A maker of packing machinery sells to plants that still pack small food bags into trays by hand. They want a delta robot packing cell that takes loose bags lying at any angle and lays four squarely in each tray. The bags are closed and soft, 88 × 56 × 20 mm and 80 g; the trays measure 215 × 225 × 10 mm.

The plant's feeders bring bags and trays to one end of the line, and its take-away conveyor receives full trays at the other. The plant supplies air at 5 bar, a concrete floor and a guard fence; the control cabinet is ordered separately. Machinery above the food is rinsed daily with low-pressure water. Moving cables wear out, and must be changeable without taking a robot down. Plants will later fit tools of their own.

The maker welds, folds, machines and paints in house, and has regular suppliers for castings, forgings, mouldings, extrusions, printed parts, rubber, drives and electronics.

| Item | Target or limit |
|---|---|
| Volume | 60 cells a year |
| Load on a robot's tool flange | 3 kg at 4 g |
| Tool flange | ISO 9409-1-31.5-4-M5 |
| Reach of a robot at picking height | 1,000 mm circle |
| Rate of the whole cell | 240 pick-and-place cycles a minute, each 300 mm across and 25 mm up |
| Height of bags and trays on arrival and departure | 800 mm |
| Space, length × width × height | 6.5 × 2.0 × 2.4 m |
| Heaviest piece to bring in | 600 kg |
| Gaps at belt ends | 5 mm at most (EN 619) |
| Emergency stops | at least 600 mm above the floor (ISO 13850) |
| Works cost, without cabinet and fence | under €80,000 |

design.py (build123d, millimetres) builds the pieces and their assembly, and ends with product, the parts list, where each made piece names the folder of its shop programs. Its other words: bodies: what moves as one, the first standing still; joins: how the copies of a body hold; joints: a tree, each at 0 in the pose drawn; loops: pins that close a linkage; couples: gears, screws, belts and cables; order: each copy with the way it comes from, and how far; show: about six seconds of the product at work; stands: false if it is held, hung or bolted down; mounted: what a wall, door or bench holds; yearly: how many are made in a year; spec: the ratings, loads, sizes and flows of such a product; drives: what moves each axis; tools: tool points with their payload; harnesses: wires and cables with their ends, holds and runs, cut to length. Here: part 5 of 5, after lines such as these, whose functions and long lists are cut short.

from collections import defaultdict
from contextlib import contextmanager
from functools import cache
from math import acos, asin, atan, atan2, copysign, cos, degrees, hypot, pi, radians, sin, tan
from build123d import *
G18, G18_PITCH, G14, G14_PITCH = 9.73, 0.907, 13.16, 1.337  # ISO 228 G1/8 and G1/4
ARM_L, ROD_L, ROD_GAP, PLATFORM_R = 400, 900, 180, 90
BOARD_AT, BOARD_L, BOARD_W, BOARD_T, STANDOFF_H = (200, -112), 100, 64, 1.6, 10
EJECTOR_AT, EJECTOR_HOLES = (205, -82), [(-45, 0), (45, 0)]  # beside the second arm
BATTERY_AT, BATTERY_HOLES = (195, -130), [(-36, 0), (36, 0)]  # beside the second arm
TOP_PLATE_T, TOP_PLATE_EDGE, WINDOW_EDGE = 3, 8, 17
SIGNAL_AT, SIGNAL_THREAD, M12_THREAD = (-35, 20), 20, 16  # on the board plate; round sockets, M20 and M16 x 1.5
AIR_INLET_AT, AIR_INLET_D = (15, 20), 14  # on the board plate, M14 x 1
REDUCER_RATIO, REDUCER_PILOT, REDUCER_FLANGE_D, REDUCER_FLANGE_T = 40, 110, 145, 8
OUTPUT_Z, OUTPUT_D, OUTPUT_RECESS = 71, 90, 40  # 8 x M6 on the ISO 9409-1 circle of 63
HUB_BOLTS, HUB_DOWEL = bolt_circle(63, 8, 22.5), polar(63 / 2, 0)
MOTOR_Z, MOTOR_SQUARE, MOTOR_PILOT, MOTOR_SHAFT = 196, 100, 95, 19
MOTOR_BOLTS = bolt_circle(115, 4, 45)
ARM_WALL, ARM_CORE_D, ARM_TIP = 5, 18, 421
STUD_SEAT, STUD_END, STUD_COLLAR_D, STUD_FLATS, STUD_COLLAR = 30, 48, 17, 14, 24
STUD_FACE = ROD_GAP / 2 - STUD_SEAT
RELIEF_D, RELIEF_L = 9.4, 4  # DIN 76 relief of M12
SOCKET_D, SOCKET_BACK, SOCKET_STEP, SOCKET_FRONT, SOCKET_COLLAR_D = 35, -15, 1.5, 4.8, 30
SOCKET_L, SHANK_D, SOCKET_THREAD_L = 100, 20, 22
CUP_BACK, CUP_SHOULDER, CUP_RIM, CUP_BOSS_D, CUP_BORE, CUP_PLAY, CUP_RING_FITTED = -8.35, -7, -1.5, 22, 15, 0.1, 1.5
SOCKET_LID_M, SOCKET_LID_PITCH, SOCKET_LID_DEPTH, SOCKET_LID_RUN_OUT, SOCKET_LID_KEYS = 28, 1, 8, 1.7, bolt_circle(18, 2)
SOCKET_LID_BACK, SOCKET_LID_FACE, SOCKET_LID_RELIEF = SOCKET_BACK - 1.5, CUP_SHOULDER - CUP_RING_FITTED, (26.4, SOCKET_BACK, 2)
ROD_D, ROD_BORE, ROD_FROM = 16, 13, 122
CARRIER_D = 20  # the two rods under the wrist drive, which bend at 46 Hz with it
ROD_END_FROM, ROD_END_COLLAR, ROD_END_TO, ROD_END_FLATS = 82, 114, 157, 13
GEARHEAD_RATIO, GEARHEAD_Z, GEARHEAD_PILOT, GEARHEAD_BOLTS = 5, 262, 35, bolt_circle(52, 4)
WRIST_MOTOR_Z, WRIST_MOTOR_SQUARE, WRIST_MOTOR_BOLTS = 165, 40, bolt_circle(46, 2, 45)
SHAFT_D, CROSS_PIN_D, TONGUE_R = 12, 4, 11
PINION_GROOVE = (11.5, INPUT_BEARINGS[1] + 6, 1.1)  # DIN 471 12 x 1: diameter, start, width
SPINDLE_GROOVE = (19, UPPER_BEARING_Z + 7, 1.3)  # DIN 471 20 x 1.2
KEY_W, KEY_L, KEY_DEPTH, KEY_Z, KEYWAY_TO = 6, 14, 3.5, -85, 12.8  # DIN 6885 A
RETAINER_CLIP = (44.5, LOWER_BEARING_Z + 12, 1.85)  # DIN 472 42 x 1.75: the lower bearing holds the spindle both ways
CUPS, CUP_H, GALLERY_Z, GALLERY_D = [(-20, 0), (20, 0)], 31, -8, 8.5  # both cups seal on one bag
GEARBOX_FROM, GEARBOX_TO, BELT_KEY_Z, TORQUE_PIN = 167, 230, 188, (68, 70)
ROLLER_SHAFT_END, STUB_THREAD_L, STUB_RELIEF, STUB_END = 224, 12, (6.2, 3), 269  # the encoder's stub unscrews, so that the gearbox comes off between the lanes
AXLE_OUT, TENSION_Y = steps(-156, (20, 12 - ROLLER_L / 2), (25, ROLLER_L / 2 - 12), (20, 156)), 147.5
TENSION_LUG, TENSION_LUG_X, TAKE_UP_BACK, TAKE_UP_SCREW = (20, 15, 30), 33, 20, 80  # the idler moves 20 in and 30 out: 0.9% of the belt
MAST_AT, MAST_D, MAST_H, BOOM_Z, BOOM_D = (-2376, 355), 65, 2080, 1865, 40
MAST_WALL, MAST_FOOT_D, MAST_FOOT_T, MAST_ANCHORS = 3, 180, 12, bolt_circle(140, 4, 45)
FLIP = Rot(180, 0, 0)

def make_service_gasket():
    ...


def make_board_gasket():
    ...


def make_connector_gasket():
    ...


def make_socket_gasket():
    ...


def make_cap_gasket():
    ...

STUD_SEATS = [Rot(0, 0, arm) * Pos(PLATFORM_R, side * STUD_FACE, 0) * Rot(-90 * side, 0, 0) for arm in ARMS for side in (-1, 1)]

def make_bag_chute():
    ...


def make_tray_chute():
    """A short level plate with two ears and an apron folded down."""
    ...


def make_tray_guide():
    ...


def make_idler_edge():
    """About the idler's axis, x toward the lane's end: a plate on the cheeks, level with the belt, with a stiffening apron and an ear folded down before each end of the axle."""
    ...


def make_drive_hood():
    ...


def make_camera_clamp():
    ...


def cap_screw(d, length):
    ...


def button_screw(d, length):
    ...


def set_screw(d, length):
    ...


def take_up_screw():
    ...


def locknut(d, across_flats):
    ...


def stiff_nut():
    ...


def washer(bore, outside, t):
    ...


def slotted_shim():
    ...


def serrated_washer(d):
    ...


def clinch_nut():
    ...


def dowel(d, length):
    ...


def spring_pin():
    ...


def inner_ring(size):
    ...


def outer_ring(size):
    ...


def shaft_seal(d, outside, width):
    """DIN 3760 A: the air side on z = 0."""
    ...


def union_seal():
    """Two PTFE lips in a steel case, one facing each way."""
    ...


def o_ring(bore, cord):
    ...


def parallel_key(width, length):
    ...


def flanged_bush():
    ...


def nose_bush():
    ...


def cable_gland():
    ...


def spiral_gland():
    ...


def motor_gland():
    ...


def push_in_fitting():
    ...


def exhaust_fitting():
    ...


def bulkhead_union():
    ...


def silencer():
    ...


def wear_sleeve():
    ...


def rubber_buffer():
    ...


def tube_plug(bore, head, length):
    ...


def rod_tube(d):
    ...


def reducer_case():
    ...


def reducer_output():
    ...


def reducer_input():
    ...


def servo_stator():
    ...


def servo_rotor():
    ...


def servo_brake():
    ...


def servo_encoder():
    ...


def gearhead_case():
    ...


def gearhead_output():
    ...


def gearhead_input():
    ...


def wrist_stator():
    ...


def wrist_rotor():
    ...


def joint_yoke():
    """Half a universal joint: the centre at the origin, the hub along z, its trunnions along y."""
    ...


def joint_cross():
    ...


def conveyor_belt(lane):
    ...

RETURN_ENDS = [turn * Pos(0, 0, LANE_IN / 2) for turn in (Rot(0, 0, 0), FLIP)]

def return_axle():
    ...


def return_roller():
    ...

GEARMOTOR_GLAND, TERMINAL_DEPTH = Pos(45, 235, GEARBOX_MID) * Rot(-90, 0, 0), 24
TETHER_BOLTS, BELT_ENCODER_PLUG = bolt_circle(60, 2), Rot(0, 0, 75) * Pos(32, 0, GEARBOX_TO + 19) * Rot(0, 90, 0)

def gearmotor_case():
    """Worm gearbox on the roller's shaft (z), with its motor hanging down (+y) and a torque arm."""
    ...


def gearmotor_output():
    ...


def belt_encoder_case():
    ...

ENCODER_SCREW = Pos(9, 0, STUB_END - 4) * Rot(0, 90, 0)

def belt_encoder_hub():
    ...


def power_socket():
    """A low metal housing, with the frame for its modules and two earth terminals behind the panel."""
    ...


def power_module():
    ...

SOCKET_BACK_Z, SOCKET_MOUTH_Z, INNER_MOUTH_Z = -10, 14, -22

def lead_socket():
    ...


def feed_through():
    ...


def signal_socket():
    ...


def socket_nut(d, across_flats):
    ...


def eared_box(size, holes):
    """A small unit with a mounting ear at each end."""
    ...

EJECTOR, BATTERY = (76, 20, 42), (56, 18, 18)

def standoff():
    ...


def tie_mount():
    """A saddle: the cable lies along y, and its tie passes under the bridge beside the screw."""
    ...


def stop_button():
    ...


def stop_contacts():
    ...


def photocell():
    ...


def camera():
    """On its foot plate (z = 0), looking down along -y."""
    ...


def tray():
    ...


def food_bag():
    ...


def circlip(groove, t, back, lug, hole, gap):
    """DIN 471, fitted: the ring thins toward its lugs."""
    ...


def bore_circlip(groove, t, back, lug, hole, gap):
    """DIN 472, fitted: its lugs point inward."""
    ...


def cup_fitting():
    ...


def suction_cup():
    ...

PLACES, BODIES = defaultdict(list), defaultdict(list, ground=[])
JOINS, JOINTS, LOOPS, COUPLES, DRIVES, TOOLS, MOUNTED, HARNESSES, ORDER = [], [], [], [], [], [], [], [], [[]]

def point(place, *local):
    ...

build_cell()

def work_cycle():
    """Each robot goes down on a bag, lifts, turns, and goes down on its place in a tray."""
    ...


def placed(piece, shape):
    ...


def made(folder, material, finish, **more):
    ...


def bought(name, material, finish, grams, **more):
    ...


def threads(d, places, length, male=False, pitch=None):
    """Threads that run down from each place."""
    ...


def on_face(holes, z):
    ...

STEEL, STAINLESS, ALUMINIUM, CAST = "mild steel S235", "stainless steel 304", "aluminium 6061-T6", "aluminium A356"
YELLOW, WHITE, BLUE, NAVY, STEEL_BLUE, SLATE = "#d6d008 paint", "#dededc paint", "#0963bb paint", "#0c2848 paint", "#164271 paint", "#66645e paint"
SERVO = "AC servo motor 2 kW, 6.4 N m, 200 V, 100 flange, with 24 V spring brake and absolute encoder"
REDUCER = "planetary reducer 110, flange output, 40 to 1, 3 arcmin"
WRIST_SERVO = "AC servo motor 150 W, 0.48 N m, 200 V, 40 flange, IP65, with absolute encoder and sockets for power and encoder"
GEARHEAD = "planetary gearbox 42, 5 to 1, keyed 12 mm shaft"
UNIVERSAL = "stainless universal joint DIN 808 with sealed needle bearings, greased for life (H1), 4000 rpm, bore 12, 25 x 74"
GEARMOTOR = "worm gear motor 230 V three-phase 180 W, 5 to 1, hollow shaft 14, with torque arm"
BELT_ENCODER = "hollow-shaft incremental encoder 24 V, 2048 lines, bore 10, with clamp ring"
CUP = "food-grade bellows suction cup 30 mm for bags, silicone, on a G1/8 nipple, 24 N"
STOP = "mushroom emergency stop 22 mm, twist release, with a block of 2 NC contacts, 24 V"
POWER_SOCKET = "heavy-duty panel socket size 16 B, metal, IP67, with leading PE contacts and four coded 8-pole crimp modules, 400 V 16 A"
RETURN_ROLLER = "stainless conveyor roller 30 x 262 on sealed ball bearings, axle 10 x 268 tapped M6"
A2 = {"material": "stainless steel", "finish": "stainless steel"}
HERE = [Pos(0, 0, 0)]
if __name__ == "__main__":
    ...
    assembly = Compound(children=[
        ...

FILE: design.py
        *placed("Camera clamp", make_camera_clamp()),  # Camera clamp
        *placed("Drive hood", make_drive_hood()),  # Drive hood
        *placed("Bag chute", make_bag_chute()),  # Bag chute
        *placed("Tray chute", make_tray_chute()),  # Tray chute
        *placed("Tray guide", make_tray_guide()),  # Tray guide
        *placed("Idler edge", make_idler_edge()),  # Idler edge
        *placed("Cap gasket", make_cap_gasket()),  # Cap gasket
        *placed("Service gasket", make_service_gasket()),  # Service gasket
        *placed("Board gasket", make_board_gasket()),  # Board gasket
        *placed("Connector gasket", make_connector_gasket()),  # Connector gasket
        *placed("Socket gasket", make_socket_gasket()),  # Socket gasket
        *placed("Servo stator", servo_stator()),  # Servo stator
        *placed("Servo rotor", servo_rotor()),  # Servo rotor
        *placed("Servo brake", servo_brake()),  # Servo brake
        *placed("Servo encoder", servo_encoder()),  # Servo encoder
        *placed("Reducer case", reducer_case()),  # Reducer case
        *placed("Reducer output", reducer_output()),  # Reducer output
        *placed("Reducer input", reducer_input()),  # Reducer input
        *placed("Wrist stator", wrist_stator()),  # Wrist stator
        *placed("Wrist rotor", wrist_rotor()),  # Wrist rotor
        *placed("Gearhead case", gearhead_case()),  # Gearhead case
        *placed("Gearhead output", gearhead_output()),  # Gearhead output
        *placed("Gearhead input", gearhead_input()),  # Gearhead input
        *placed("Joint yoke", joint_yoke()),  # Joint yoke
        *placed("Joint cross", joint_cross()),  # Joint cross
        *placed("Gearmotor", gearmotor_case()),  # Gearmotor
        *placed("Gearmotor output", gearmotor_output()),  # Gearmotor output
        *placed("Belt encoder", belt_encoder_case()),  # Belt encoder
        *placed("Belt encoder hub", belt_encoder_hub()),  # Belt encoder hub
        *placed("Bag belt", conveyor_belt("bag")),  # Bag belt
        *placed("Tray belt", conveyor_belt("tray")),  # Tray belt
        *placed("Return axle", return_axle()),  # Return axle
        *placed("Return roller", return_roller()),  # Return roller
        *placed("Rod tube", rod_tube(ROD_D)),  # Rod tube
        *placed("Carrier tube", rod_tube(CARRIER_D)),  # Carrier tube
        *placed("Shoulder seal", shaft_seal(OUTPUT_D, REDUCER_PILOT, 12)),  # Shoulder seal
        *placed("Wear sleeve", wear_sleeve()),  # Wear sleeve
        *placed("Spindle seal", shaft_seal(25, 40, 7)),  # Spindle seal
        *placed("Pinion seal", shaft_seal(SHAFT_D, 24, 7)),  # Pinion seal
        *placed("Nose seal", shaft_seal(SHAFT_D, 24, 7)),  # Nose seal
        *placed("Union seal", union_seal()),  # Union seal
        *placed("O-ring 60x2", o_ring(60, 2)),  # O-ring 60x2
        *placed("O-ring 73x2", o_ring(73, 2)),  # O-ring 73x2
        *placed("O-ring 30x2", o_ring(30, 2)),  # O-ring 30x2
        *placed("O-ring 22x2", o_ring(CUP_BOSS_D, 2)),  # O-ring 22x2
        *placed("O-ring 15x2", o_ring(15, 2)),  # O-ring 15x2
        *placed("Stop buffer", rubber_buffer()),  # Stop buffer
        *placed("Core plug", tube_plug(ARM_CORE_D - 0.2, ARM_CORE_D + 6, 10)),  # Core plug
        *placed("Mast plug", tube_plug(MAST_D - 2 * MAST_WALL, MAST_D, 15)),  # Mast plug
        *placed("Boom plug", tube_plug(BOOM_D - 2 * MAST_WALL, BOOM_D, 12)),  # Boom plug
        *placed("Pivot bush", flanged_bush()),  # Pivot bush
        *placed("Nose bush", nose_bush()),  # Nose bush
        *placed("Spring pin", spring_pin()),  # Spring pin
        *placed("Circlip 20", circlip(SPINDLE_GROOVE[0], 1.2, 2.6, 4, 2, 3.6)),  # Circlip 20
        *placed("Circlip 12", circlip(PINION_GROOVE[0], 1, 1.8, 3.3, 1.7, 3.3)),  # Circlip 12
        *placed("Circlip 42", bore_circlip(RETAINER_CLIP[0], 1.75, 4.1, 5.9, 2.5, 20)),  # Circlip 42
        *placed("Key 6x6x14", parallel_key(KEY_W, KEY_L)),  # Key 6x6x14
        *placed("Key 5x5x25", parallel_key(5.012, 25)),  # Key 5x5x25
        *placed("Key 4x4x20", parallel_key(4.012, 20)),  # Key 4x4x20
        *placed("Cup fitting", cup_fitting()),  # Cup fitting
        *placed("Suction cup", suction_cup()),  # Suction cup
        *placed("Push-in fitting", push_in_fitting()),  # Push-in fitting
        *placed("Bulkhead union", bulkhead_union()),  # Bulkhead union
        *placed("Exhaust fitting", exhaust_fitting()),  # Exhaust fitting
        *placed("Silencer", silencer()),  # Silencer
        *placed("Vacuum ejector", eared_box(EJECTOR, EJECTOR_HOLES)),  # Vacuum ejector
        *placed("Backup battery", eared_box(BATTERY, BATTERY_HOLES)),  # Backup battery
        *placed("Power socket", power_socket()),  # Power socket
        *placed("Power module", power_module()),  # Power module
        *placed("Signal socket", signal_socket()),  # Signal socket
        *placed("Wrist power socket", lead_socket()),  # Wrist power socket
        *placed("Wrist encoder socket", lead_socket()),  # Wrist encoder socket
        *placed("Motor socket", feed_through()),  # Motor socket
        *placed("Sensor socket", feed_through()),  # Sensor socket
        *placed("Stop socket", feed_through()),  # Stop socket
        *placed("Leg socket", lead_socket()),  # Leg socket
        *placed("Socket nut M16", socket_nut(M12_THREAD, 19)),  # Socket nut M16
        *placed("Socket nut M20", socket_nut(SIGNAL_THREAD, 24)),  # Socket nut M20
        *placed("Cable gland", cable_gland()),  # Cable gland
        *placed("Spiral gland", spiral_gland()),  # Spiral gland
        *placed("Gland nut", socket_nut(12, 17)),  # Gland nut
        *placed("Motor gland", motor_gland()),  # Motor gland
        *placed("Stop button", stop_button()),  # Stop button
        *placed("Stop contacts", stop_contacts()),  # Stop contacts
        *placed("Photocell", photocell()),  # Photocell
        *placed("Photocell nut", socket_nut(18, 24)),  # Photocell nut
        *placed("Camera", camera()),  # Camera
        *placed("Standoff", standoff()),  # Standoff
        *placed("Tie mount", tie_mount()),  # Tie mount
        *placed("Clinch nut", clinch_nut()),  # Clinch nut
        *placed("Serrated washer M4", serrated_washer(4)),  # Serrated washer M4
        *placed("Serrated washer M5", serrated_washer(5)),  # Serrated washer M5
        *placed("Serrated washer M6", serrated_washer(6)),  # Serrated washer M6
        *placed("Serrated washer M8", serrated_washer(8)),  # Serrated washer M8
        *placed("Large washer M5", washer(5.3, 15, 1)),  # Large washer M5
        *placed("Washer M16", washer(17, 30, 3)),  # Washer M16
        *placed("Mount shim", slotted_shim()),  # Mount shim
        *placed("Take-up screw", take_up_screw()),  # Take-up screw
        *placed("Take-up nut", locknut(8, 13)),  # Take-up nut
        *placed("Torque arm nut", stiff_nut()),  # Torque arm nut
        *placed("Locknut", locknut(12, 18)),  # Locknut
        *placed("Gallery plug", set_screw(10, 10)),  # Gallery plug
        *placed("Grease plug", set_screw(6, 8)),  # Grease plug
        *placed("Tray", tray()),  # Tray
        *placed("Food bag", food_bag()),  # Food bag
        *placed("Bearing 6004 inner", inner_ring("6004")),  # Bearing 6004 inner
        *placed("Bearing 6004 outer", outer_ring("6004")),  # Bearing 6004 outer
        *placed("Bearing 6804 inner", inner_ring("6804")),  # Bearing 6804 inner
        *placed("Bearing 6804 outer", outer_ring("6804")),  # Bearing 6804 outer
        *placed("Bearing 6901 inner", inner_ring("6901")),  # Bearing 6901 inner
        *placed("Bearing 6901 outer", outer_ring("6901")),  # Bearing 6901 outer
        *placed("Bearing 6902 inner", inner_ring("6902")),  # Bearing 6902 inner
        *placed("Bearing 6902 outer", outer_ring("6902")),  # Bearing 6902 outer
        *placed("Button screw M4x8", button_screw(4, 8)),  # Button screw M4x8
        *placed("Button screw M4x10", button_screw(4, 10)),  # Button screw M4x10
        *placed("Button screw M4x12", button_screw(4, 12)),  # Button screw M4x12
        *placed("Button screw M4x14", button_screw(4, 14)),  # Button screw M4x14
        *placed("Button screw M5x12", button_screw(5, 12)),  # Button screw M5x12
        *placed("Button screw M6x8", button_screw(6, 8)),  # Button screw M6x8
        *placed("Button screw M6x16", button_screw(6, 16)),  # Button screw M6x16
        *placed("Dowel 5x12", dowel(5, 12)),  # Dowel 5x12
        *placed("Dowel 6x12", dowel(6, 12)),  # Dowel 6x12
        *placed("Dowel 6x20", dowel(6, 20)),  # Dowel 6x20
        *placed("Dowel 6x28", dowel(6, 28)),  # Dowel 6x28
        *placed("Screw M3x6", cap_screw(3, 6)),  # Screw M3x6
        *placed("Screw M3x8", cap_screw(3, 8)),  # Screw M3x8
        *placed("Screw M4x6", cap_screw(4, 6)),  # Screw M4x6
        *placed("Screw M4x12", cap_screw(4, 12)),  # Screw M4x12
        *placed("Screw M4x16", cap_screw(4, 16)),  # Screw M4x16
        *placed("Screw M4x35", cap_screw(4, 35)),  # Screw M4x35
        *placed("Screw M4x50", cap_screw(4, 50)),  # Screw M4x50
        *placed("Screw M5x8", cap_screw(5, 8)),  # Screw M5x8
        *placed("Screw M5x20", cap_screw(5, 20)),  # Screw M5x20
        *placed("Screw M5x25", cap_screw(5, 25)),  # Screw M5x25
        *placed("Screw M6x10", cap_screw(6, 10)),  # Screw M6x10
        *placed("Screw M6x16", cap_screw(6, 16)),  # Screw M6x16
        *placed("Screw M6x20", cap_screw(6, 20)),  # Screw M6x20
        *placed("Screw M6x30", cap_screw(6, 30)),  # Screw M6x30
        *placed("Screw M8x16", cap_screw(8, 16)),  # Screw M8x16
        *placed("Screw M8x25", cap_screw(8, 25)),  # Screw M8x25
        *placed("Screw M8x40", cap_screw(8, 40)),  # Screw M8x40
        *placed("Screw M8x45", cap_screw(8, 45)),  # Screw M8x45
        *placed("Screw M16x60", cap_screw(16, 60)),  # Screw M16x60
        *placed("Set screw M4x4", set_screw(4, 4)),  # Set screw M4x4
        *placed("Set screw M4x5", set_screw(4, 5)),  # Set screw M4x5
        *placed("Set screw M8x8", set_screw(8, 8)),  # Set screw M8x8
        *placed("Set screw M10x16", set_screw(10, 16)),  # Set screw M10x16
        *placed("Set screw M10x30", set_screw(10, 30)),  # Set screw M10x30
        *placed("Set screw M12x12", set_screw(12, 12)),  # Set screw M12x12
    ])

product = {
    "name": "Delta robot packing cell",
    "yearly": 60,
    "pieces": {
        "Leg": made("leg", STEEL, WHITE),
        "Front leg": made("front_leg", STEEL, WHITE),
        "Stop plate": made("stop_plate", "aluminium 5052-H32", YELLOW),
        "Long rail": made("long_rail", STEEL, WHITE),
        "Cross rail": made("cross_rail", STEEL, WHITE),
        "Corner brace": made("corner_brace", STEEL, WHITE),
        "Leg cap": made("leg_cap", STEEL, WHITE),
        "Foot plate": made("foot_plate", STEEL, WHITE),
        "Robot pad": made("robot_pad", STEEL, WHITE),
        "Body": made("body", CAST, YELLOW),
        "Lid": made("lid", CAST, YELLOW),
        "Lid gasket": made("lid_gasket", "rubber NBR", "black rubber"),
        "Well gasket": made("well_gasket", "foam", "black rubber"),
        "Service plate": made("service_plate", "aluminium 5052-H32", SLATE),
        "Board plate": made("board_plate", "aluminium 5052-H32", SLATE),
        "Connector plate": made("connector_plate", "aluminium 5052-H32", SLATE),
        "Drive cover": made("drive_cover", CAST, YELLOW),
        "Cover gasket": made("cover_gasket", "rubber NBR", "black rubber"),
        "Encoder board": made("encoder_board", "FR4", "green"),
        "Upper arm": made("upper_arm", CAST, YELLOW, threads=threads(12, [turn * Pos(ARM_L, 0, STUD_FACE) for turn in (Rot(0, 0, 0), FLIP)], 22)),
        "Hub cap": made("hub_cap", ALUMINIUM, YELLOW),
        "Clamp ring": made("clamp_ring", "steel C45", "zinc steel"),
        "Ball stud": made("ball_stud", "stainless steel 420", "stainless steel", threads=threads(12, [Pos(0, 0, STUD_END)], STUD_END - STUD_SEAT - RELIEF_L, True)),
        "Ball socket": made("ball_socket", CAST, "aluminium", threads=threads(12, [Pos(0, 0, SOCKET_L)], SOCKET_THREAD_L) + threads(SOCKET_LID_M, [Rot(0, -90, 0) * Pos(0, 0, -SOCKET_BACK)], SOCKET_LID_DEPTH, pitch=SOCKET_LID_PITCH)),
        "Liner": made("liner", "acetal (POM)", "white plastic"),
        "Ball cup": made("ball_cup", "acetal (POM)", "white plastic"),
        "Socket lid": made("socket_lid", ALUMINIUM, "aluminium", threads=threads(SOCKET_LID_M, [Pos(0, 0, SOCKET_LID_FACE)], SOCKET_LID_FACE - sum(SOCKET_LID_RELIEF[1:]), True, SOCKET_LID_PITCH)),
        "Boot": made("boot", "silicone", "black rubber", flexible=True),
        "Rod end": made("rod_end", "stainless steel 303", "stainless steel", threads=threads(12, [Pos(0, 0, ROD_END_FROM) * FLIP], ROD_END_COLLAR - RELIEF_L - ROD_END_FROM, True)),
        "Tie plate": made("tie_plate", ALUMINIUM, "aluminium"),
        "Tie spacer": made("tie_spacer", ALUMINIUM, "aluminium"),
        "Link spacer": made("link_spacer", ALUMINIUM, "aluminium"),
        "Rod collar": made("rod_collar", ALUMINIUM, "aluminium"),
        "Wrist nose": made("wrist_nose", ALUMINIUM, YELLOW),
        "Wrist cover": made("wrist_cover", CAST, YELLOW),
        "Gland plate": made("gland_plate", "aluminium 5052-H32", YELLOW),
        "Gland gasket": made("gland_gasket", "rubber NBR", "black rubber"),
        "Guide roller": made("guide_roller", "acetal (POM)", "white plastic"),
        "Guide pin": made("guide_pin", "stainless steel 303", "stainless steel"),
        "Coupling": made("coupling", "stainless steel 303", "stainless steel"),
        "Wrist shaft": made("wrist_shaft", STAINLESS, "chrome"),
        "Platform": made("platform", CAST, YELLOW, threads=threads(12, STUD_SEATS, 21)),
        "Wrist cap": made("wrist_cap", "PA12", YELLOW),
        "Bevel pinion": made("bevel_pinion", "stainless steel 420", "stainless steel"),
        "Bevel wheel": made("bevel_wheel", "case-hardening steel 16MnCr5", "steel"),
        "Pinion cartridge": made("pinion_cartridge", ALUMINIUM, "aluminium"),
        "Mesh shim": made("mesh_shim", STAINLESS, "stainless steel"),
        "Tool spindle": made("tool_spindle", "stainless steel 420", "stainless steel"),
        "Bearing retainer": made("bearing_retainer", ALUMINIUM, YELLOW),
        "Suction plate": made("suction_plate", ALUMINIUM, "dark grey anodised aluminium"),
        "Side rail": made("side_rail", STEEL, BLUE),
        "Slider bed": made("slider_bed", STEEL, BLUE),
        "Head cheek": made("head_cheek", STEEL, BLUE),
        "Outlet cheek": made("outlet_cheek", STEEL, BLUE),
        "Tail cheek": made("tail_cheek", STEEL, BLUE),
        "Lane sole": made("lane_sole", STEEL, BLUE),
        "Tension lug": made("tension_lug", STEEL, BLUE),
        "Guide post": made("tension_lug", STEEL, BLUE),
        "Roller tube": made("roller_tube", ALUMINIUM, "aluminium"),
        "Drive hub": made("drive_hub", ALUMINIUM, "aluminium"),
        "Idler hub": made("idler_hub", ALUMINIUM, "aluminium"),
        "Roller shaft": made("roller_shaft", "stainless steel 303", "stainless steel", threads=threads(8, [Pos(0, 0, ROLLER_SHAFT_END)], STUB_THREAD_L + 2)),
        "Encoder stub": made("encoder_stub", "stainless steel 303", "stainless steel", threads=threads(8, [Pos(0, 0, ROLLER_SHAFT_END - STUB_RELIEF[1])], STUB_THREAD_L - STUB_RELIEF[1], True)),
        "Idler axle": made("idler_axle", "stainless steel 303", "stainless steel", threads=threads(8, [Pos(10, 0, side * TENSION_Y) * Rot(0, 90, 0) for side in (-1, 1)], 20)),
        "Axle ring": made("axle_ring", ALUMINIUM, "aluminium"),
        "Bearing housing": made("bearing_housing", ALUMINIUM, "aluminium"),
        "Stand base": made("stand_base", STEEL, NAVY),
        "Stand deck": made("stand_deck", STEEL, NAVY),
        "Stand post": made("stand_post", STEEL, NAVY),
        "Tapped pad": made("tapped_pad", STEEL, NAVY),
        "Lid ledge": made("lid_ledge", STEEL, NAVY),
        "Box front": made("box_front", STEEL, NAVY),
        "Infeed hood": made("infeed_hood", STEEL, NAVY),
        "Box top": made("box_top", STEEL, NAVY),
        "Drive panel": made("drive_panel", STEEL, NAVY),
        "Infeed panel": made("infeed_panel", STEEL, NAVY),
        "Photocell bracket": made("photocell_bracket", STAINLESS, "stainless steel"),
        "Loop bracket": made("loop_bracket", STAINLESS, "stainless steel"),
        "Mast": made("mast", STEEL, "#a8b7ce paint"),
        "Mast foot": made("mast_foot", STEEL, "#a8b7ce paint"),
        "Boom": made("boom", STEEL, "#a8b7ce paint"),
        "Cross clamp": made("cross_clamp", ALUMINIUM, STEEL_BLUE),
        "Camera clamp": made("camera_clamp", ALUMINIUM, STEEL_BLUE),
        "Drive hood": made("drive_hood", STEEL, NAVY),
        "Bag chute": made("bag_chute", STAINLESS, "stainless steel"),
        "Tray chute": made("tray_chute", STAINLESS, "stainless steel"),
        "Tray guide": made("tray_guide", STAINLESS, "stainless steel"),
        "Idler edge": made("idler_edge", STAINLESS, "stainless steel"),
        "Cap gasket": made("cap_gasket", "rubber NBR", "black rubber"),
        "Service gasket": made("service_gasket", "foam", "black rubber"),
        "Board gasket": made("board_gasket", "foam", "black rubber"),
        "Connector gasket": made("connector_gasket", "foam", "black rubber"),
        "Socket gasket": made("socket_gasket", "foam", "black rubber"),
        "Servo stator": bought(SERVO, "steel", "black paint", 3300),
        "Servo rotor": bought(SERVO, "steel", "steel", 1400),
        "Servo brake": bought(SERVO, "steel", "black paint", 900),
        "Servo encoder": bought(SERVO, "plastic", "red plastic", 250),
        "Reducer case": bought(REDUCER, "steel", "blackened steel", 3500, threads=threads(8, on_face(MOTOR_BOLTS, MOTOR_Z), 18)),
        "Reducer output": bought(REDUCER, "steel", "steel", 2300, threads=threads(6, on_face(HUB_BOLTS, OUTPUT_Z), -14)),
        "Reducer input": bought(REDUCER, "steel", "steel", 400),
        "Wrist stator": bought(WRIST_SERVO, "steel", "black paint", 380),
        "Wrist rotor": bought(WRIST_SERVO, "steel", "steel", 100),
        "Gearhead case": bought(GEARHEAD, "aluminium", "aluminium", 260, threads=threads(4, on_face(WRIST_MOTOR_BOLTS, GEARHEAD_Z), -10)),
        "Gearhead output": bought(GEARHEAD, "steel", "steel", 140),
        "Gearhead input": bought(GEARHEAD, "steel", "steel", 50),
        "Joint yoke": bought(UNIVERSAL, "stainless steel", "stainless steel", 60),
        "Joint cross": bought(UNIVERSAL, "stainless steel", "stainless steel", 14),
        "Gearmotor": bought(GEARMOTOR, "aluminium", "grey paint", 5300, threads=threads(4, on_face(TETHER_BOLTS, GEARBOX_TO), 10) + threads(16, [GEARMOTOR_GLAND], 10, pitch=1.5)),
        "Gearmotor output": bought(GEARMOTOR, "steel", "steel", 350),
        "Belt encoder": bought(BELT_ENCODER, "aluminium", "black paint", 110),
        "Belt encoder hub": bought(BELT_ENCODER, "steel", "steel", 30, threads=threads(4, [ENCODER_SCREW * Pos(0, 0, 1)], 5)),
        "Bag belt": bought("polyurethane conveyor belt 240 x 2 x 10880, food grade, blue", "rubber", "#074c8d plastic", 6000, flexible=True),
        "Tray belt": bought("polyurethane conveyor belt 240 x 2 x 11020, food grade, blue", "rubber", "#074c8d plastic", 6080, flexible=True),
        "Return axle": bought(RETURN_ROLLER, "stainless steel", "stainless steel", 160, threads=threads(6, RETURN_ENDS, 14)),
        "Return roller": bought(RETURN_ROLLER, "stainless steel", "stainless steel", 310),
        "Rod tube": bought("high-modulus carbon fibre tube 16 x 13, cut to 655", "carbon fibre", "black plastic", 70),
        "Carrier tube": bought("high-modulus carbon fibre tube 20 x 13, cut to 655", "carbon fibre", "black plastic", 190),
        "Shoulder seal": bought("rotary shaft seal 90 x 110 x 12, type A, FKM", "rubber", "black rubber", 83),
        "Wear sleeve": bought("shaft wear sleeve 90 x 13, hard stainless", "stainless steel", "stainless steel", 9),
        "Spindle seal": bought("rotary shaft seal 25 x 40 x 7, type A, nbr", "rubber", "black rubber", 11),
        "Pinion seal": bought("rotary shaft seal 12 x 24 x 7, type A, nbr", "rubber", "black rubber", 5),
        "Nose seal": bought("rotary shaft seal 12 x 24 x 7, type A, FKM", "rubber", "black rubber", 5),
        "Union seal": bought("rotary seal 12 x 22 x 7 with two opposed PTFE lips, dry running, vacuum to 10 bar", "rubber", "grey plastic", 5),
        "O-ring 60x2": {"bought": "ORING 60x2"},
        "O-ring 73x2": {"bought": "ORING 73x2"},
        "O-ring 30x2": {"bought": "ORING 30x2"},
        "O-ring 22x2": {"bought": "ORING 22x2"},
        "O-ring 15x2": {"bought": "ORING 15x2"},
        "Stop buffer": bought("polyurethane stop buffer 50 x 45, M10 stud", "rubber", "black rubber", 140, threads=threads(10, HERE, 10, True)),
        "Core plug": bought("hole plug 18, set in sealant", "ABS", "#d6d008 plastic", 2),
        "Mast plug": bought("ribbed tube plug 65", "LDPE", "grey plastic", 12),
        "Boom plug": bought("ribbed tube plug 40", "LDPE", "grey plastic", 5),
        "Pivot bush": bought("flanged plain bush 6 x 8 x 4, flange 12, plastic", "filled pa6 with solid lubricant", "dark grey plastic", 0.22),
        "Nose bush": bought("plain bush 12 x 18 x 12, sintered bronze with H1 oil", "sintered bronze", "bronze", 12),
        "Spring pin": bought("spring pin ISO 8752 4 x 24, stainless", "stainless spring steel 301", "stainless steel", 1.4),
        "Circlip 20": bought("shaft circlip DIN 471 20 x 1.2, groove 19 x 1.3", "spring steel", "blackened steel", 1.3),
        "Circlip 12": bought("shaft circlip DIN 471 12 x 1, groove 11.5 x 1.1", "spring steel", "blackened steel", 0.5),
        "Circlip 42": bought("bore circlip DIN 472 42 x 1.75, groove 44.5 x 1.85", "spring steel", "blackened steel", 5.4, flexible=True),
        "Key 6x6x14": bought("parallel key DIN 6885 A 6 x 6 x 14", "steel", "steel", 3.6),
        "Key 5x5x25": bought("parallel key DIN 6885 A 5 x 5 x 25", "steel", "steel", 4.7),
        "Key 4x4x20": bought("parallel key DIN 6885 A 4 x 4 x 20", "steel", "steel", 2.4),
        "Cup fitting": bought(CUP, "brass", "nickel", 12.5, threads=threads(G18, HERE, 7.5, True, G18_PITCH)),
        "Suction cup": bought(CUP, "silicone rubber", "#4a86c0 plastic", 3.6, flexible=True),
        "Push-in fitting": bought("push-in pneumatic fitting G1/8, 6 mm tube, straight, 10 bar", "brass", "nickel", 14, threads=threads(G18, HERE, 6, True, G18_PITCH)),
        "Bulkhead union": bought("push-in bulkhead union M14 x 1, 6 mm tube, 10 bar", "brass", "nickel", 22, threads=threads(AIR_INLET_D, HERE, 10, True, 1)),
        "Exhaust fitting": bought("push-in pneumatic fitting G1/4, 8 mm tube, straight, 10 bar", "brass", "nickel", 22, threads=threads(G14, HERE, 8, True, G14_PITCH)),
        "Silencer": bought("flat sintered exhaust silencer G1/4", "brass", "nickel", 12, threads=threads(G14, HERE, 8, True, G14_PITCH)),
        "Vacuum ejector": bought("vacuum ejector with 24 V 1 W solenoid valve, release pulse, filter and vacuum switch, 6 mm ports and an 8 mm exhaust port", "plastic", "light grey plastic", 110),
        "Backup battery": bought("encoder backup battery 3.6 V 2000 mAh, primary, in a clip holder with lead", "plastic", "black plastic", 30),
        "Power socket": bought(POWER_SOCKET, "aluminium", "grey paint", 130),
        "Power module": bought(POWER_SOCKET, "plastic", "light grey plastic", 16),
        "Signal socket": bought("M23 signal socket, 17 poles, 60 V, screened, with lead, M20 thread", "brass", "nickel", 50, threads=threads(SIGNAL_THREAD, HERE, -SOCKET_BACK_Z, True, 1.5)),
        "Wrist power socket": bought("M12 power socket, K-coded, 4 poles and leading PE bonded to the shell, 630 V 12 A, screened, with lead, M16 thread", "brass", "nickel", 25, threads=threads(M12_THREAD, HERE, -SOCKET_BACK_Z, True, 1.5)),
        "Wrist encoder socket": bought("M12 socket, A-coded, 8 poles, 30 V, screened, with lead, M16 thread", "brass", "nickel", 25, threads=threads(M12_THREAD, HERE, -SOCKET_BACK_Z, True, 1.5)),
        "Motor socket": bought("M12 power feed-through socket, K-coded, 4 poles and leading PE bonded to the shell, 630 V 12 A, IP67, screened, M16 thread", "brass", "nickel", 32, threads=threads(M12_THREAD, HERE, -SOCKET_BACK_Z, True, 1.5)),
        "Sensor socket": bought("M12 feed-through socket, A-coded, 8 poles, 30 V, IP67, screened, M16 thread", "brass", "nickel", 30, threads=threads(M12_THREAD, HERE, -SOCKET_BACK_Z, True, 1.5)),
        "Stop socket": bought("M12 feed-through socket, B-coded, 4 poles, 60 V, IP67, M16 thread", "brass", "nickel", 30, threads=threads(M12_THREAD, HERE, -SOCKET_BACK_Z, True, 1.5)),
        "Leg socket": bought("M12 socket, B-coded, 4 poles, 60 V, IP67, with lead, M16 thread", "brass", "nickel", 25, threads=threads(M12_THREAD, HERE, -SOCKET_BACK_Z, True, 1.5)),
        "Socket nut M16": bought("flat nut M16 x 1.5, with cutting edges", "brass", "nickel", 4, threads=threads(M12_THREAD, HERE, -4, pitch=1.5)),
        "Socket nut M20": bought("flat nut M20 x 1.5, with cutting edges", "brass", "nickel", 6, threads=threads(SIGNAL_THREAD, HERE, -4, pitch=1.5)),
        "Cable gland": {"bought": "GLAND M12"},
        "Spiral gland": bought("cable gland M12 x 1.5 with spiral bend protector, cable 3.5 to 7 mm, nylon, IP68", "pa6", "black plastic", 6, threads=threads(12, HERE, 8, True, 1.5)),
        "Gland nut": bought("flat gland nut M12 x 1.5, nylon", "pa6", "black plastic", 0.7, threads=threads(12, HERE, -4, pitch=1.5)),
        "Motor gland": {"bought": "GLAND M16"},
        "Stop button": bought(STOP, "pa6", "red plastic", 28, threads=threads(22, HERE, 13, True, 1.5)),
        "Stop contacts": bought(STOP, "pa6", "grey plastic", 32, threads=threads(22, [Pos(0, 0, -TOP_PLATE_T)], 11, pitch=1.5)),
        "Photocell": bought("laser photocell M18 with background suppression, range 800 mm, 24 V", "brass", "nickel", 55, threads=threads(18, HERE, 12, True, 1)),
        "Photocell nut": bought("sensor nut M18 x 1", "brass", "nickel", 8, threads=threads(18, HERE, -4, pitch=1)),
        "Camera": bought("GigE machine vision camera, PoE 4 W, 2/3 inch, with 6 mm lens and foot plate", "aluminium", "black paint", 380),
        "Standoff": bought("hexagon standoff M3 x 10, male-female", "brass", "nickel", 2, threads=threads(3, HERE, 6, True) + threads(3, [Pos(0, 0, STANDOFF_H)], 7)),
        "Tie mount": bought("screw-down cable tie saddle 9 x 22", "pa6", "white plastic", 1.5),
        "Clinch nut": {"bought": "CLINCH M4"},
        "Serrated washer M4": bought("serrated lock washer DIN 6798 A, M4", "stainless spring steel 301", "stainless steel", 0.2),
        "Serrated washer M5": bought("serrated lock washer DIN 6798 A, M5", "stainless spring steel 301", "stainless steel", 0.35),
        "Serrated washer M6": bought("serrated lock washer DIN 6798 A, M6", "stainless spring steel 301", "stainless steel", 0.4),
        "Serrated washer M8": bought("serrated lock washer DIN 6798 A, M8", "stainless spring steel 301", "stainless steel", 0.8),
        "Large washer M5": bought("large washer ISO 7093 M5, 5.3 x 15 x 1", "stainless steel", "stainless steel", 1.2),
        "Washer M16": {"bought": "ISO7089 M16"},
        "Mount shim": bought("slotted machinery shim 50 x 50, a pack of 0.05 to 2", "stainless steel", "stainless steel", 15),
        "Take-up screw": {"bought": f"ISO4017 M8x{TAKE_UP_SCREW}"},
        "Take-up nut": {"bought": "ISO4035 M8"},
        "Torque arm nut": {"bought": "ISO7040 M8"},
        "Locknut": {"bought": "ISO4035 M12", **A2},
        "Gallery plug": {"bought": "ISO4026 M10x10", **A2},
        "Grease plug": {"bought": "ISO4026 M6x8", **A2},
        "Tray": bought("food tray 215 x 225", "PP", "#b5b80c plastic", 50, prop=True),
        "Food bag": bought("filled food bag 88 x 56", "PE", "#8a1a1c plastic", 80, prop=True),
        "Bearing 6004 inner": {"bought": "BEARING 6004"},
        "Bearing 6004 outer": {"bought": "BEARING 6004"},
        "Bearing 6804 inner": {"bought": "BEARING 6804"},
        "Bearing 6804 outer": {"bought": "BEARING 6804"},
        "Bearing 6901 inner": {"bought": "BEARING 6901"},
        "Bearing 6901 outer": {"bought": "BEARING 6901"},
        "Bearing 6902 inner": {"bought": "BEARING 6902"},
        "Bearing 6902 outer": {"bought": "BEARING 6902"},
        "Button screw M4x8": {"bought": "ISO7380 M4x8", **A2},
        "Button screw M4x10": {"bought": "ISO7380 M4x10", **A2},
        "Button screw M4x12": {"bought": "ISO7380 M4x12", **A2},
        "Button screw M4x14": {"bought": "ISO7380 M4x14", **A2},
        "Button screw M5x12": {"bought": "ISO7380 M5x12", **A2},
        "Button screw M6x8": {"bought": "ISO7380 M6x8", **A2},
        "Button screw M6x16": {"bought": "ISO7380 M6x16", **A2},
        "Dowel 5x12": {"bought": "ISO2338 5x12"},
        "Dowel 6x12": {"bought": "ISO2338 6x12"},
        "Dowel 6x20": bought("hardened dowel pin 6 m6 x 20, steel, ISO 8734", "hardened steel", "steel", 4.4),
        "Dowel 6x28": {"bought": "ISO2338 6x28"},
        "Screw M3x6": {"bought": "ISO4762 M3x6"},
        "Screw M3x8": {"bought": "ISO4762 M3x8"},
        "Screw M4x6": {"bought": "ISO4762 M4x6"},
        "Screw M4x12": {"bought": "ISO4762 M4x12", **A2},
        "Screw M4x16": {"bought": "ISO4762 M4x16"},
        "Screw M4x35": {"bought": "ISO4762 M4x35", **A2},
        "Screw M4x50": {"bought": "ISO4762 M4x50", **A2},
        "Screw M5x8": {"bought": "ISO4762 M5x8"},
        "Screw M5x20": {"bought": "ISO4762 M5x20"},
        "Screw M5x25": {"bought": "ISO4762 M5x25", **A2},
        "Screw M6x10": {"bought": "ISO4762 M6x10"},
        "Screw M6x16": {"bought": "ISO4762 M6x16"},
        "Screw M6x20": {"bought": "ISO4762 M6x20", **A2},
        "Screw M6x30": {"bought": "ISO4762 M6x30"},
        "Screw M8x16": {"bought": "ISO4762 M8x16"},
        "Screw M8x25": {"bought": "ISO4762 M8x25"},
        "Screw M8x40": {"bought": "ISO4762 M8x40", **A2},
        "Screw M8x45": {"bought": "ISO4762 M8x45"},
        "Screw M16x60": {"bought": "ISO4762 M16x60"},
        "Set screw M4x4": {"bought": "ISO4026 M4x4"},
        "Set screw M4x5": {"bought": "ISO4026 M4x5"},
        "Set screw M8x8": {"bought": "ISO4026 M8x8", **A2},
        "Set screw M10x16": {"bought": "ISO4026 M10x16"},
        "Set screw M10x30": {"bought": "ISO4026 M10x30"},
        "Set screw M12x12": {"bought": "ISO4026 M12x12"},
    },
    "bodies": dict(BODIES),
    "joins": JOINS,
    "joints": JOINTS,
    "loops": LOOPS,
    "couples": COUPLES,
    "drives": DRIVES,
    "tools": TOOLS,
    "harnesses": HARNESSES,
    "order": ORDER[0],
    "show": work_cycle(),
    "stands": False,
    "mounted": MOUNTED,
    # Each tool flange bears 3 kg at 4 g. This cell's suction plate is for its 80 g bags: its two cups hold 270 g at 4 g, with a factor of 2.
    # The vacuum goes from the hose through the spindle and the plate's gallery to the cups.
    "spec": {"grams": 1560000, "size": [5815, None, None],
             "loads": [{"on": tool["on"], "at": tool["at"], "newtons": 120, "way": [1, 0, 0]} for tool in TOOLS],
             "flows": [{"of": "air", "bar": -0.6, "bore": 3, "in": point(PLACES["Push-in fitting"][k // len(CUPS)], 0, 0, 15), "out": point(cup, 0, 0, 9)} for k, cup in enumerate(PLACES["Cup fitting"])]},
}
